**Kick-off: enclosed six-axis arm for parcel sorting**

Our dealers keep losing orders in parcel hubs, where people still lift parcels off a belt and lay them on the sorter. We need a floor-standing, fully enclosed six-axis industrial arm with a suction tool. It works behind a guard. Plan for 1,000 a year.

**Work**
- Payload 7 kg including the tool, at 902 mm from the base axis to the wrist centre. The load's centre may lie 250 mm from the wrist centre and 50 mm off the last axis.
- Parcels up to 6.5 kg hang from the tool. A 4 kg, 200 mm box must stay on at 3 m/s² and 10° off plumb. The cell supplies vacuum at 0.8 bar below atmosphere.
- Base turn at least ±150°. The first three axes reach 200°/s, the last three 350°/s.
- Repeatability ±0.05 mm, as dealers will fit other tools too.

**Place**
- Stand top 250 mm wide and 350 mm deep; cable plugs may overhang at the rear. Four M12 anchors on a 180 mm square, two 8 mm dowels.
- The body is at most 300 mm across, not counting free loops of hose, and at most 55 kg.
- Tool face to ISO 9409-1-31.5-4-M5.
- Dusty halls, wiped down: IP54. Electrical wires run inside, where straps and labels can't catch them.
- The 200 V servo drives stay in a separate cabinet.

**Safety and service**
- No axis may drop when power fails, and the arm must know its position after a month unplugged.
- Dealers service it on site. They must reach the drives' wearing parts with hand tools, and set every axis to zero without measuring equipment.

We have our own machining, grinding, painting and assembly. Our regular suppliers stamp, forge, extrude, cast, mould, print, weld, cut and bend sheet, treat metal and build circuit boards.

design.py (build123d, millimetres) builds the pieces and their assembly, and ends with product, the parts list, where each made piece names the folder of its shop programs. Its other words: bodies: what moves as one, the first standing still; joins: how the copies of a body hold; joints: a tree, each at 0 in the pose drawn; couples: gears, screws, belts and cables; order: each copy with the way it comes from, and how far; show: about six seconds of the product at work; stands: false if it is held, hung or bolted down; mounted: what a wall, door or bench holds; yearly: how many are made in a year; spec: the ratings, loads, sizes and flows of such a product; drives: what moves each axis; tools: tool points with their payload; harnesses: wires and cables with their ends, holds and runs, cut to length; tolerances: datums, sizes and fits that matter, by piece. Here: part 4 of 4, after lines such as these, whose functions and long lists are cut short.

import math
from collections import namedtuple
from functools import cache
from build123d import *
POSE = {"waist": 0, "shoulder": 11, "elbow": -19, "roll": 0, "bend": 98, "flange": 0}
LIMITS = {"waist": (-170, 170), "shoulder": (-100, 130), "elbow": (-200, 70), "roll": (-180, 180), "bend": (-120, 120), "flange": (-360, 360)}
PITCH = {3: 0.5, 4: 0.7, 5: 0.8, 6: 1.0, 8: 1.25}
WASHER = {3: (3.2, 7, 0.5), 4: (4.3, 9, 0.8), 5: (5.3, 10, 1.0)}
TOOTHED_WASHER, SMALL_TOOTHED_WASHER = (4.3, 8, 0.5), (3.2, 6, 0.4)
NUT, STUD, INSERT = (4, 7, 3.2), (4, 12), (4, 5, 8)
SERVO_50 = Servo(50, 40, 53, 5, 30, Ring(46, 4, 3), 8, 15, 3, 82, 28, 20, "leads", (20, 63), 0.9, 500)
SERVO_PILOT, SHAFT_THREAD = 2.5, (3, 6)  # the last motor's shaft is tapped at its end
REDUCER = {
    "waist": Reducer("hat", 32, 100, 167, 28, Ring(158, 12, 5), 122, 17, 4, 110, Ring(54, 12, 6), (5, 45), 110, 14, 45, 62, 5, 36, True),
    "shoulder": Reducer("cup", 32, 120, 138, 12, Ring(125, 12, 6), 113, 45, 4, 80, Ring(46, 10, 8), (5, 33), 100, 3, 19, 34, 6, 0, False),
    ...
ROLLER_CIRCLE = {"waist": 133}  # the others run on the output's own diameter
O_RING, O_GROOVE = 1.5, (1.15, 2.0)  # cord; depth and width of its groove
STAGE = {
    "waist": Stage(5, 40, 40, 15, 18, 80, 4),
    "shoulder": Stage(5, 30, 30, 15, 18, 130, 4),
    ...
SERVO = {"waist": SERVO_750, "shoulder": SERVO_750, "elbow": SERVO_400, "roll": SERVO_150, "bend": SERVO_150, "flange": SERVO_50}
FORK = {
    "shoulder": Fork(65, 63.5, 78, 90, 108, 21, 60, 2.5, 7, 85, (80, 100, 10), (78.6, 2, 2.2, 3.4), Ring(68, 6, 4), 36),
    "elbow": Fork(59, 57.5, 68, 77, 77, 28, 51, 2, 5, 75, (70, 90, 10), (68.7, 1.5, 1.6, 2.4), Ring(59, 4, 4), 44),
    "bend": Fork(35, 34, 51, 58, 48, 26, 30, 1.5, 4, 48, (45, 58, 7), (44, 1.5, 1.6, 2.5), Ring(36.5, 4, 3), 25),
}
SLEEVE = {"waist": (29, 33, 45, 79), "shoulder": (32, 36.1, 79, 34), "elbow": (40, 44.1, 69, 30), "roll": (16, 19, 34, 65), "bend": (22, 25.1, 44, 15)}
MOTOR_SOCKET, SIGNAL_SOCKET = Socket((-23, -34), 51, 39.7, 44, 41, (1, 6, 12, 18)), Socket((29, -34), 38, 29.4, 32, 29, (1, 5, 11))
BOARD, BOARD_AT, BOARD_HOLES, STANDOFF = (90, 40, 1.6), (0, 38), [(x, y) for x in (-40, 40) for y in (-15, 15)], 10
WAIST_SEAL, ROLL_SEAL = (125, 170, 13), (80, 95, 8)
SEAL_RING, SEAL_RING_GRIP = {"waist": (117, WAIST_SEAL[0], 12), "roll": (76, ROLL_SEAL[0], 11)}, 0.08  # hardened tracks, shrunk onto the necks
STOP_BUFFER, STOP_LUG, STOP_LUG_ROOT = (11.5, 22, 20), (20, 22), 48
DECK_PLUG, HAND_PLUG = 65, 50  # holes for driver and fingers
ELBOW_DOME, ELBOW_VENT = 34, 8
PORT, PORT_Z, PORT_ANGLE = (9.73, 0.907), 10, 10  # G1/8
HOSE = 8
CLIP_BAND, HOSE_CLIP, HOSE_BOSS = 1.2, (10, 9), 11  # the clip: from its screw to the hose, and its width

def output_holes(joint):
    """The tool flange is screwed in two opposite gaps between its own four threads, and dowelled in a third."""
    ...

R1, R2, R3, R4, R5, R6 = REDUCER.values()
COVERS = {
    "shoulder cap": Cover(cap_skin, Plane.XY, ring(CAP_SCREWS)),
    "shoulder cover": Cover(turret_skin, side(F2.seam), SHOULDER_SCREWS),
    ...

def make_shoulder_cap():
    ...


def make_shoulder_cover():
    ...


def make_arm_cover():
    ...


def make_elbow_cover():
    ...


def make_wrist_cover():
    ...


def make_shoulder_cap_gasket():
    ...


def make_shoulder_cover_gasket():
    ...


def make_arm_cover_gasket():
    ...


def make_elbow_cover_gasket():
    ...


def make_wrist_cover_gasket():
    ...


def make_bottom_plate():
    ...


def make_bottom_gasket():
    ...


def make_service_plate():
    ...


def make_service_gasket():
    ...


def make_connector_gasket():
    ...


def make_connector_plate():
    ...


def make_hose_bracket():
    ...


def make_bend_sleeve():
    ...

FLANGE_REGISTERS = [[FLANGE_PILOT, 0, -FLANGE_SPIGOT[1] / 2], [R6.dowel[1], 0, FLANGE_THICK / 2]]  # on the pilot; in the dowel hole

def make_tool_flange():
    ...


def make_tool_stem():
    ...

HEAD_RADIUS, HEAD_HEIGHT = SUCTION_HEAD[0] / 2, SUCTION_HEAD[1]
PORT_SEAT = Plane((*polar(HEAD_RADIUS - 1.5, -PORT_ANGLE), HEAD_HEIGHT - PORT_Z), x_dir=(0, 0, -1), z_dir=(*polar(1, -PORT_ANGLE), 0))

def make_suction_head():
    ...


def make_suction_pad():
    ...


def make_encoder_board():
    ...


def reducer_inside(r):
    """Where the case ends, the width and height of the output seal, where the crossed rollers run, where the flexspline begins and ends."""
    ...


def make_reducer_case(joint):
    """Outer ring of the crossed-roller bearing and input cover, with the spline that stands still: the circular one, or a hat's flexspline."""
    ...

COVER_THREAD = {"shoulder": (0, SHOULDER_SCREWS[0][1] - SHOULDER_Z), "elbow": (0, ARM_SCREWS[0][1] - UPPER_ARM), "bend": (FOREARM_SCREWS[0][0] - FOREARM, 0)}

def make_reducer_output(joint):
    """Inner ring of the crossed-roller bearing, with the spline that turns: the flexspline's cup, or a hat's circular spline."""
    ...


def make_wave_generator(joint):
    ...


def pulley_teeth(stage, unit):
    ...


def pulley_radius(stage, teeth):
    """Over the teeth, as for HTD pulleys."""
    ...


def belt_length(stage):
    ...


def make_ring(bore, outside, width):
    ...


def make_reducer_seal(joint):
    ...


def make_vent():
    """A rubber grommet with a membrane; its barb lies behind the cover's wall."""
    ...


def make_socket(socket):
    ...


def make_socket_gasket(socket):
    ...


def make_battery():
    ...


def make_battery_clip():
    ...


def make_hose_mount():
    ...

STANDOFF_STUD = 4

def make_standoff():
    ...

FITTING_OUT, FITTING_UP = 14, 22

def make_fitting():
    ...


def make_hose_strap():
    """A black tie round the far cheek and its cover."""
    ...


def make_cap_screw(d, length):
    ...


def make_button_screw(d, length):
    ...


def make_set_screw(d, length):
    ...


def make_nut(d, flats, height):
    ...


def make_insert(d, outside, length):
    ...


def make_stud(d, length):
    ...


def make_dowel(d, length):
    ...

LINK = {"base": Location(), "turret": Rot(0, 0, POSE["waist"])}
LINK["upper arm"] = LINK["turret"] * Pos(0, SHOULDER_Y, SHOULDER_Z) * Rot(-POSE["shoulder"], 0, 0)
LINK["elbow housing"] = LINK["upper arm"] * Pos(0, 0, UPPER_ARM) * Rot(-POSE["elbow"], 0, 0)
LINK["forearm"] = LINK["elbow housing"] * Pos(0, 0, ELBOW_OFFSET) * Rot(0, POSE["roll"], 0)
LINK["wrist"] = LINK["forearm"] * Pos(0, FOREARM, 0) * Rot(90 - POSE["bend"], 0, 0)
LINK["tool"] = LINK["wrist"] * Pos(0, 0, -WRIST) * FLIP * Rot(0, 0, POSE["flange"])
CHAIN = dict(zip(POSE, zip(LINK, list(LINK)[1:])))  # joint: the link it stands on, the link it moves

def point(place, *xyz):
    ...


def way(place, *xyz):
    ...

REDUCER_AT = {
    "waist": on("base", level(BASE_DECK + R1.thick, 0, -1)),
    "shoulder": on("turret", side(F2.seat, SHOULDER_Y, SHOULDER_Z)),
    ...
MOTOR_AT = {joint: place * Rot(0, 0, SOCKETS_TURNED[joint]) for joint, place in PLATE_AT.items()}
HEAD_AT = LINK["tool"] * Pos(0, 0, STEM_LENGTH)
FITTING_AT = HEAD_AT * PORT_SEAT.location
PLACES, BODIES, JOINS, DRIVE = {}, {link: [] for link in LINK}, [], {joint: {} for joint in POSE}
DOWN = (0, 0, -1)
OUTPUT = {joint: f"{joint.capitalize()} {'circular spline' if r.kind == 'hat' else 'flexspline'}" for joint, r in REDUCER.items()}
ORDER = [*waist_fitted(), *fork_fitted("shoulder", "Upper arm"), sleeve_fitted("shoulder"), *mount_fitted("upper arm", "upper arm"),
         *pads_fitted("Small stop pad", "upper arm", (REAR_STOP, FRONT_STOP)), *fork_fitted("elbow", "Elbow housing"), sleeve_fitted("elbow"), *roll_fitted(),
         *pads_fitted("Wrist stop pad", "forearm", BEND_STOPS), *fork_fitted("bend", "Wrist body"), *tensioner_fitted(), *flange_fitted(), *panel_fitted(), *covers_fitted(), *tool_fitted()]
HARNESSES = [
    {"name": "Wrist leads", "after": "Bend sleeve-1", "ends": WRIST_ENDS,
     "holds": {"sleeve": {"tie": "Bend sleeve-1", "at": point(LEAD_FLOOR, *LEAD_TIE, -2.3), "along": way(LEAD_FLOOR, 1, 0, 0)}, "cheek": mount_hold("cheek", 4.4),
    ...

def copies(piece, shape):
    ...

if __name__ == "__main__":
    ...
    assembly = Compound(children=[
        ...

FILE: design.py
        *copies("Bend sleeve", make_bend_sleeve()),  # Bend sleeve
        *copies("Flange reducer case", make_reducer_case("flange")),  # Flange reducer case
        *copies("Flange flexspline", make_reducer_output("flange")),  # Flange flexspline
        *copies("Flange wave generator", make_wave_generator("flange")),  # Flange wave generator
        *copies("Flange reducer seal", make_reducer_seal("flange")),  # Flange reducer seal
        *copies("Tool flange", make_tool_flange()),  # Tool flange
        *copies("Connector plate", make_connector_plate()),  # Connector plate
        *copies("Motor socket gasket", make_socket_gasket(MOTOR_SOCKET)),  # Motor socket gasket
        *copies("Motor socket", make_socket(MOTOR_SOCKET)),  # Motor socket
        *copies("Signal socket gasket", make_socket_gasket(SIGNAL_SOCKET)),  # Signal socket gasket
        *copies("Signal socket", make_socket(SIGNAL_SOCKET)),  # Signal socket
        *copies("Standoff", make_standoff()),  # Standoff
        *copies("Encoder board", make_encoder_board()),  # Encoder board
        *copies("Battery clip", make_battery_clip()),  # Battery clip
        *copies("Battery", make_battery()),  # Battery
        *copies("Connector gasket", make_connector_gasket()),  # Connector gasket
        *copies("Bottom gasket", make_bottom_gasket()),  # Bottom gasket
        *copies("Bottom plate", make_bottom_plate()),  # Bottom plate
        *copies("Service gasket", make_service_gasket()),  # Service gasket
        *copies("Service plate", make_service_plate()),  # Service plate
        *copies("Shoulder cap gasket", make_shoulder_cap_gasket()),  # Shoulder cap gasket
        *copies("Shoulder cap", make_shoulder_cap()),  # Shoulder cap
        *copies("Shoulder cover gasket", make_shoulder_cover_gasket()),  # Shoulder cover gasket
        *copies("Shoulder cover", make_shoulder_cover()),  # Shoulder cover
        *copies("Arm cover gasket", make_arm_cover_gasket()),  # Arm cover gasket
        *copies("Arm cover", make_arm_cover()),  # Arm cover
        *copies("Wrist cover gasket", make_wrist_cover_gasket()),  # Wrist cover gasket
        *copies("Wrist cover", make_wrist_cover()),  # Wrist cover
        *copies("Elbow cover gasket", make_elbow_cover_gasket()),  # Elbow cover gasket
        *copies("Elbow cover", make_elbow_cover()),  # Elbow cover
        *copies("Vent", make_vent()),  # Vent
        *copies("Tool stem", make_tool_stem()),  # Tool stem
        *copies("Suction head", make_suction_head()),  # Suction head
        *copies("Suction pad", make_suction_pad()),  # Suction pad
        *copies("Hose fitting", make_fitting()),  # Hose fitting
        *copies("Hose bracket", make_hose_bracket()),  # Hose bracket
        *copies("Hose mount", make_hose_mount()),  # Hose mount
        *copies("Hose strap", make_hose_strap()),  # Hose strap
        *copies("Button screw M3x8", make_button_screw(3, 8)),  # Button screw M3x8
        *copies("Button screw M4x10", make_button_screw(4, 10)),  # Button screw M4x10
        *copies("Button screw M4x8", make_button_screw(4, 8)),  # Button screw M4x8
        *copies("Dowel 4x8", make_dowel(4, 8)),  # Dowel 4x8
        *copies("Dowel 5x8", make_dowel(5, 8)),  # Dowel 5x8
        *copies("Earth stud", make_stud(*STUD)),  # Earth stud
        *copies("Insert M4x8", make_insert(*INSERT)),  # Insert M4x8
        *copies("Nut M4", make_nut(*NUT)),  # Nut M4
        *copies("Screw M3x10", make_cap_screw(3, 10)),  # Screw M3x10
        *copies("Screw M3x12", make_cap_screw(3, 12)),  # Screw M3x12
        *copies("Screw M3x18", make_cap_screw(3, 18)),  # Screw M3x18
        *copies("Screw M3x20", make_cap_screw(3, 20)),  # Screw M3x20
        *copies("Screw M3x30", make_cap_screw(3, 30)),  # Screw M3x30
        *copies("Screw M3x6", make_cap_screw(3, 6)),  # Screw M3x6
        *copies("Screw M3x8", make_cap_screw(3, 8)),  # Screw M3x8
        *copies("Screw M4x10", make_cap_screw(4, 10)),  # Screw M4x10
        *copies("Screw M4x12", make_cap_screw(4, 12)),  # Screw M4x12
        *copies("Screw M4x16", make_cap_screw(4, 16)),  # Screw M4x16
        *copies("Screw M4x25", make_cap_screw(4, 25)),  # Screw M4x25
        *copies("Screw M4x30", make_cap_screw(4, 30)),  # Screw M4x30
        *copies("Screw M4x8", make_cap_screw(4, 8)),  # Screw M4x8
        *copies("Screw M5x12", make_cap_screw(5, 12)),  # Screw M5x12
        *copies("Screw M5x14", make_cap_screw(5, 14)),  # Screw M5x14
        *copies("Screw M5x16", make_cap_screw(5, 16)),  # Screw M5x16
        *copies("Screw M5x20", make_cap_screw(5, 20)),  # Screw M5x20
        *copies("Screw M5x40", make_cap_screw(5, 40)),  # Screw M5x40
        *copies("Screw M6x16", make_cap_screw(6, 16)),  # Screw M6x16
        *copies("Screw M6x18", make_cap_screw(6, 18)),  # Screw M6x18
        *copies("Screw M6x20", make_cap_screw(6, 20)),  # Screw M6x20
        *copies("Screw M8x25", make_cap_screw(8, 25)),  # Screw M8x25
        *copies("Set screw M3", make_set_screw(3, 4)),  # Set screw M3
        *copies("Set screw M4", make_set_screw(4, 5)),  # Set screw M4
        *copies("Set screw M6", make_set_screw(6, 6)),  # Set screw M6
        *copies("Small toothed washer", make_ring(*SMALL_TOOTHED_WASHER)),  # Small toothed washer
        *copies("Toothed washer", make_ring(*TOOTHED_WASHER)),  # Toothed washer
        *copies("Washer M3", make_ring(*WASHER[3])),  # Washer M3
        *copies("Washer M4", make_ring(*WASHER[4])),  # Washer M4
        *copies("Washer M5", make_ring(*WASHER[5])),  # Washer M5
    ])

WHITE, WHITE_PLASTIC, ZINC = "#efefea paint", "#efefea plastic", "zinc steel"
MADE = {
    ("aluminium A356", WHITE): ["Base", "Turret", "Upper arm", "Elbow housing", "Forearm", "Wrist body"],
    ("PC-ABS V0", WHITE_PLASTIC): [name.capitalize() for name in COVERS],
    ("foam", "light grey rubber"): [f"{name.capitalize()} gasket" for name in COVERS],
    ("rubber NBR", "light grey rubber"): ["Bottom gasket", "Service gasket", "Connector gasket", "Stop pad", "Small stop pad", "Wrist stop pad"],
    ("steel DC01", WHITE): ["Service plate"],
    ("steel DC01", ZINC): ["Bottom plate", "Waist tie bracket", "Tie bracket", "Hose bracket"],
    ("mild steel S235", ZINC): ["Connector plate", "Waist motor plate", "Shoulder motor plate", "Elbow motor plate", "Roll motor plate", "Tension cam"],
    ("structural steel S355", "blackened steel"): ["Stop pin"],
    ("aluminium 6061-T6", "aluminium"): ["Bend motor plate", "Tension block", "Motor adapter", "Tool stem", "Suction head"],
    ("steel C45", "blackened steel"): [f"{joint.capitalize()} trunnion" for joint in FORK],
    ("steel C45", "steel"): [f"{joint.capitalize()} seal ring" for joint in SEAL_RING],
    ("stainless steel 303", "stainless steel"): ["Tool flange"],
    ("acetal (POM)", "white plastic"): [f"{joint.capitalize()} sleeve" for joint in SLEEVE],
    ("foam", "black rubber"): ["Suction pad"],
    ("FR4", "green plastic"): ["Encoder board"],
}
PIECES = {name: {"folder": name.lower().replace(" ", "_"), "material": material, "finish": finish} for (material, finish), names in MADE.items() for name in names}


def thread(d, start, end, male=False, pitch=None):
    return {"male": male, "d": d, "pitch": pitch or PITCH[d], "from": list(start), "to": list(end)}


def buy(name, sold_as, material, finish, grams=None, **more):
    PIECES[name] = {"bought": sold_as, "material": material, "finish": finish, **({"grams": round(grams)} if grams else {}), **more}


def buy_pulley(name, stage, unit):
    teeth = pulley_teeth(stage, unit)
    screw = thread(stage.screw, (-pulley_radius(stage, teeth), 0, stage.width / 2), (-unit.shaft / 2, 0, stage.width / 2))
    buy(name, f"toothed pulley HTD {teeth}-{stage.pitch}M-{stage.belt}, bore {unit.shaft} H7 with keyway", "aluminium 6061-T6", "aluminium", threads=[screw])


for servo in set(SERVO.values()):
    for part, share, finish in (("stator", 0.55, "black paint"), ("rotor", 0.2, "steel"), ("brake", 0.21, "dark grey paint"), ("encoder", 0.04, "#b02020 plastic")):
        buy(f"Servo {servo.watts} W {part}", f"AC servo motor {servo.watts} W 200 V {servo.amps} A 3000 rpm (6000 at most), frame {servo.frame}, short keyed shaft, with shaft seal, 24 V brake and absolute encoder", "steel", finish, share * servo.grams)
PIECES["Servo 50 W rotor"]["threads"] = [thread(SHAFT_THREAD[0], (0, 0, SERVO_50.shaft_end), (0, 0, SERVO_50.shaft_end - SHAFT_THREAD[1]))]
# Catalogue gear sets and bearings, in housings drilled to order
for joint, r in REDUCER.items():
    name, grade = joint.capitalize(), "high-torque " * (joint in ("shoulder", "elbow", "roll"))
    unit = f"strain wave reducer size {r.size}, {r.ratio}:1, {grade}{r.kind} type, {'hollow shaft, ' * bool(r.bore)}with crossed-roller output bearing"
    unit += " of size 40" * (joint in ROLLER_CIRCLE)
    tapped = [thread(r.out_bolts.screw, (*at, -r.length), (*at, 1.5 * r.out_bolts.screw + 3 - r.length)) for at in output_holes(joint)]
    buy(f"{name} reducer case", unit, "steel", "steel", threads=[thread(3, (*COVER_THREAD[joint], r.thick), (*COVER_THREAD[joint], 0))] if joint in COVER_THREAD else [])
    buy(OUTPUT[joint], unit, "steel", "blackened steel", threads=tapped)
    buy(f"{name} wave generator", unit, "steel", "steel")
    buy(f"{name} reducer seal", f"radial shaft seal {r.out}x{r.out + 2 * reducer_inside(r)[1]}x{reducer_inside(r)[1]} FKM", "rubber FKM", "brown rubber")
for joint, stage in STAGE.items():
    buy_pulley(f"{joint.capitalize()} pulley", stage, SERVO[joint])
    buy_pulley(f"{joint.capitalize()} reducer pulley", stage, REDUCER[joint])
    buy(f"{joint.capitalize()} belt", f"toothed belt HTD {belt_length(stage)}-{stage.pitch}M-{stage.belt}", "rubber CR", "black rubber")
for joint, size in (("waist", WAIST_SEAL), ("roll", ROLL_SEAL)):
    buy(f"{joint.capitalize()} oil seal", "radial shaft seal {}x{}x{} NBR".format(*size), "rubber NBR", "black rubber")
for (joint, f), number in zip(FORK.items(), (6816, 6814, 6809)):
    for which in ("inner", "outer"):
        buy(f"{joint.capitalize()} bearing {which} ring", "ball bearing {}-2RS C3, {}x{}x{}".format(number, *f.bearing), "bearing steel 100Cr6", "steel")
    buy(f"{joint.capitalize()} oil seal", f"radial shaft seal {f.collar}x{f.bearing[1]}x{f.seal} NBR", "rubber NBR", "black rubber")
    buy(f"{joint.capitalize()} circlip", f"circlip type SW for shaft {f.bearing[0]}", "spring steel", "blackened steel", flexible=True)
for name in PLACES:
    kind, _, size = name.rpartition(" ")
    standard = {"Screw": f"ISO4762 {size}", "Button screw": f"ISO7380 {size}", "Washer": f"ISO7089 {size}", "Dowel": f"ISO2338 {size}",
                "Nut": f"ISO4032 {size}", "Insert": f"INSERT {size}", "O-ring": f"ORING {size}x{O_RING}"}
    if kind in standard:
        PIECES[name] = {"bought": standard[kind]}
PIECES.update({f"Set screw M{d}": {"bought": f"ISO4026 M{d}x{length}"} for d, length in ((3, 4), (4, 5), (6, 6))})
PIECES["Suction head"]["threads"] = [thread(PORT[0], PORT_SEAT.origin, PORT_SEAT.offset(-8.5).origin, False, PORT[1])]
buy("Stop buffer", "rubber buffer sleeve {}x{}x{}, 90 Shore A".format(*STOP_BUFFER), "rubber NBR", "black rubber")
PIECES["Earth stud"] = {"bought": "STUD M{}x{}".format(*STUD)}
buy("Small toothed washer", "toothed lock washer DIN 6798 A 3.2", "spring steel", ZINC)
buy("Toothed washer", "toothed lock washer DIN 6798 A 4.3", "spring steel", ZINC)
buy("Deck plug", f"ribbed sealing plug {DECK_PLUG}", "rubber EPDM", WHITE_PLASTIC)
buy("Hand hole plug", f"ribbed sealing plug {HAND_PLUG}", "rubber EPDM", WHITE_PLASTIC)
buy("Vent", f"press-in membrane vent {ELBOW_VENT}", "rubber EPDM", "grey plastic")
buy("Motor socket", "box receptacle MS3102E28-21P, 37 pins, 500 V 13 A", "aluminium 6061-T6", "#5a5f45 paint", 95)
buy("Signal socket", "box receptacle MS3102E20-29P, 17 pins", "aluminium 6061-T6", "#5a5f45 paint", 50)
buy("Motor socket gasket", "flange gasket for shell 28", "rubber CR", "black rubber")
buy("Signal socket gasket", "flange gasket for shell 20", "rubber CR", "black rubber")
buy("Battery", "lithium cell ER14505 3.6 V, not rechargeable, with lead and plug", "steel", "#6a3d9a plastic", 19)
buy("Battery clip", "nylon P-clip 14.5", "PA6", "black plastic", flexible=True)
buy("Tie mount", "screw-on cable tie mount M3", "PA6", "white plastic")
buy("Hose mount", f"rubber-lined steel P-clip DIN 3016, {HOSE} x {HOSE_CLIP[1]}", "steel", "black rubber")
buy("Standoff", f"hexagon standoff M3x{STANDOFF}, male and female", "brass C360", "brass", threads=[thread(3, (0, 0, 0), (0, 0, -STANDOFF_STUD), True), thread(3, (0, 0, STANDOFF), (0, 0, STANDOFF - 7))])
buy("Hose fitting", f"push-in swivel elbow G1/8 for hose {HOSE}", "PBT-GF30", "black plastic", 18, threads=[thread(PORT[0], (0, 0, 0), (0, 0, -6), True, PORT[1])])
buy("Hose strap", "cable tie 4.8 x 370", "PA6", "black plastic", flexible=True)

SPEED = {"waist": 290, "shoulder": 240, "elbow": 300, "roll": 400, "bend": 400, "flange": 600}
# N m, rated and peak: the reducer's limit, to which the drive is set, or what the motor gives through it at 75% if that is less.
# Axis 4 loses 0.28 N m to its hollow input: (0.477 x 44 / 25 - 0.28) x 51 x 0.75 = 21. So 7 kg may lie 290 from the wrist's centre at most.
TORQUE = {"waist": (137, 333), "shoulder": (178, 459), "elbow": (87, 157), "roll": (21, 57), "bend": (24, 43), "flange": (5.9, 17.9)}
# Turns of the input for one of the joint. A hat's flexspline stands still, and its circular spline, with two teeth more, turns the same way as the input.
GEARING = {joint: r.ratio + 1 if r.kind == "hat" else -r.ratio for joint, r in REDUCER.items()}
# The ranges are the controller's. The stops of axes 1, 2, 3 and 5 lie up to 2.5 degrees beyond them.
JOINTS, COUPLES = [], []
for joint, (link, moved) in CHAIN.items():
    parts, place = DRIVE[joint], REDUCER_AT[joint]
    hinge = {"type": "hinge", "on": link, "at": point(place, 0, 0, 0), "axis": way(place, *DOWN)}
    JOINTS += [{"name": joint, "moves": moved, "range": [limit - POSE[joint] for limit in LIMITS[joint]], **hinge}, {"name": f"{joint} input", "moves": f"{joint} input", **hinge}]
    COUPLES.append({"follows": f"{joint} input", "drive": joint, "ratio": GEARING[joint], "between": [parts["cam"], parts["output"]], "unit": True})
    if joint in STAGE:
        JOINTS.append({"name": f"{joint} rotor", "moves": f"{joint} rotor", **hinge, "at": point(MOTOR_AT[joint], 0, 0, 0)})
        COUPLES.append({"follows": f"{joint} rotor", "drive": f"{joint} input", "between": [parts["pinion"], parts["wheel"]], "belt": parts["belt"]})


def reach(waist, shoulder, elbow, seconds, roll=0, flange=0, tilt=0):
    return {"move": {"waist": waist, "shoulder": shoulder, "elbow": elbow, "roll": roll, "bend": -shoulder - elbow - tilt, "flange": flange}, "seconds": seconds}


product = {
    "name": "Six-axis industrial arm with suction tool",
    "yearly": 1000,
    "pieces": PIECES,
    "bodies": BODIES,
    "joins": JOINS,
    "joints": JOINTS,
    "couples": COUPLES,
    "drives": [{"joint": joint, "by": [parts["stator"], parts["rotor"]], "rated": TORQUE[joint][0], "peak": TORQUE[joint][1], "speed": SPEED[joint], "brake": True} for joint, parts in DRIVE.items()],
    "tools": [{"on": "Tool flange-1", "at": point(LINK["tool"], 0, 0, 0), "payload_kg": 7}],
    "harnesses": HARNESSES,
    "order": ORDER,
    # the tool flange's pilot and dowel go into the reducer's output at once
    "tolerances": {"Tool flange": {"datums": [[-R6.dowel[1], 0, 0], *FLANGE_REGISTERS], "features": [{"at": at, "position": 0.02} for at in FLANGE_REGISTERS]}},
    "show": [reach(90, 15, 10, 1.0), reach(90, 38, 17, 0.6), reach(90, 10, 5, 0.9), reach(0, -15, 10, 1.4, roll=10, flange=45, tilt=6),
             reach(-85, 20, -12, 1.4, flange=90), reach(-85, 42, -12, 0.8, flange=90), reach(-30, -5, 0, 1.0, roll=70, flange=45, tilt=45), reach(0, 0, 0, 0.8)],
    "stands": False,
    "mounted": ["Base-1"],
    "spec": {"grams": 48500, "volts": 200, "mates": [["Tool flange-1", "PCD 31.5"], ["Base-1", "holes 180"]],
             "flows": [{"of": "air", "bar": 0.8, "in": point(HEAD_AT, 0, 0, HEAD_HEIGHT - 2), "out": point(FITTING_AT, FITTING_UP - 2, 0, FITTING_OUT), "bore": 4}]},
}
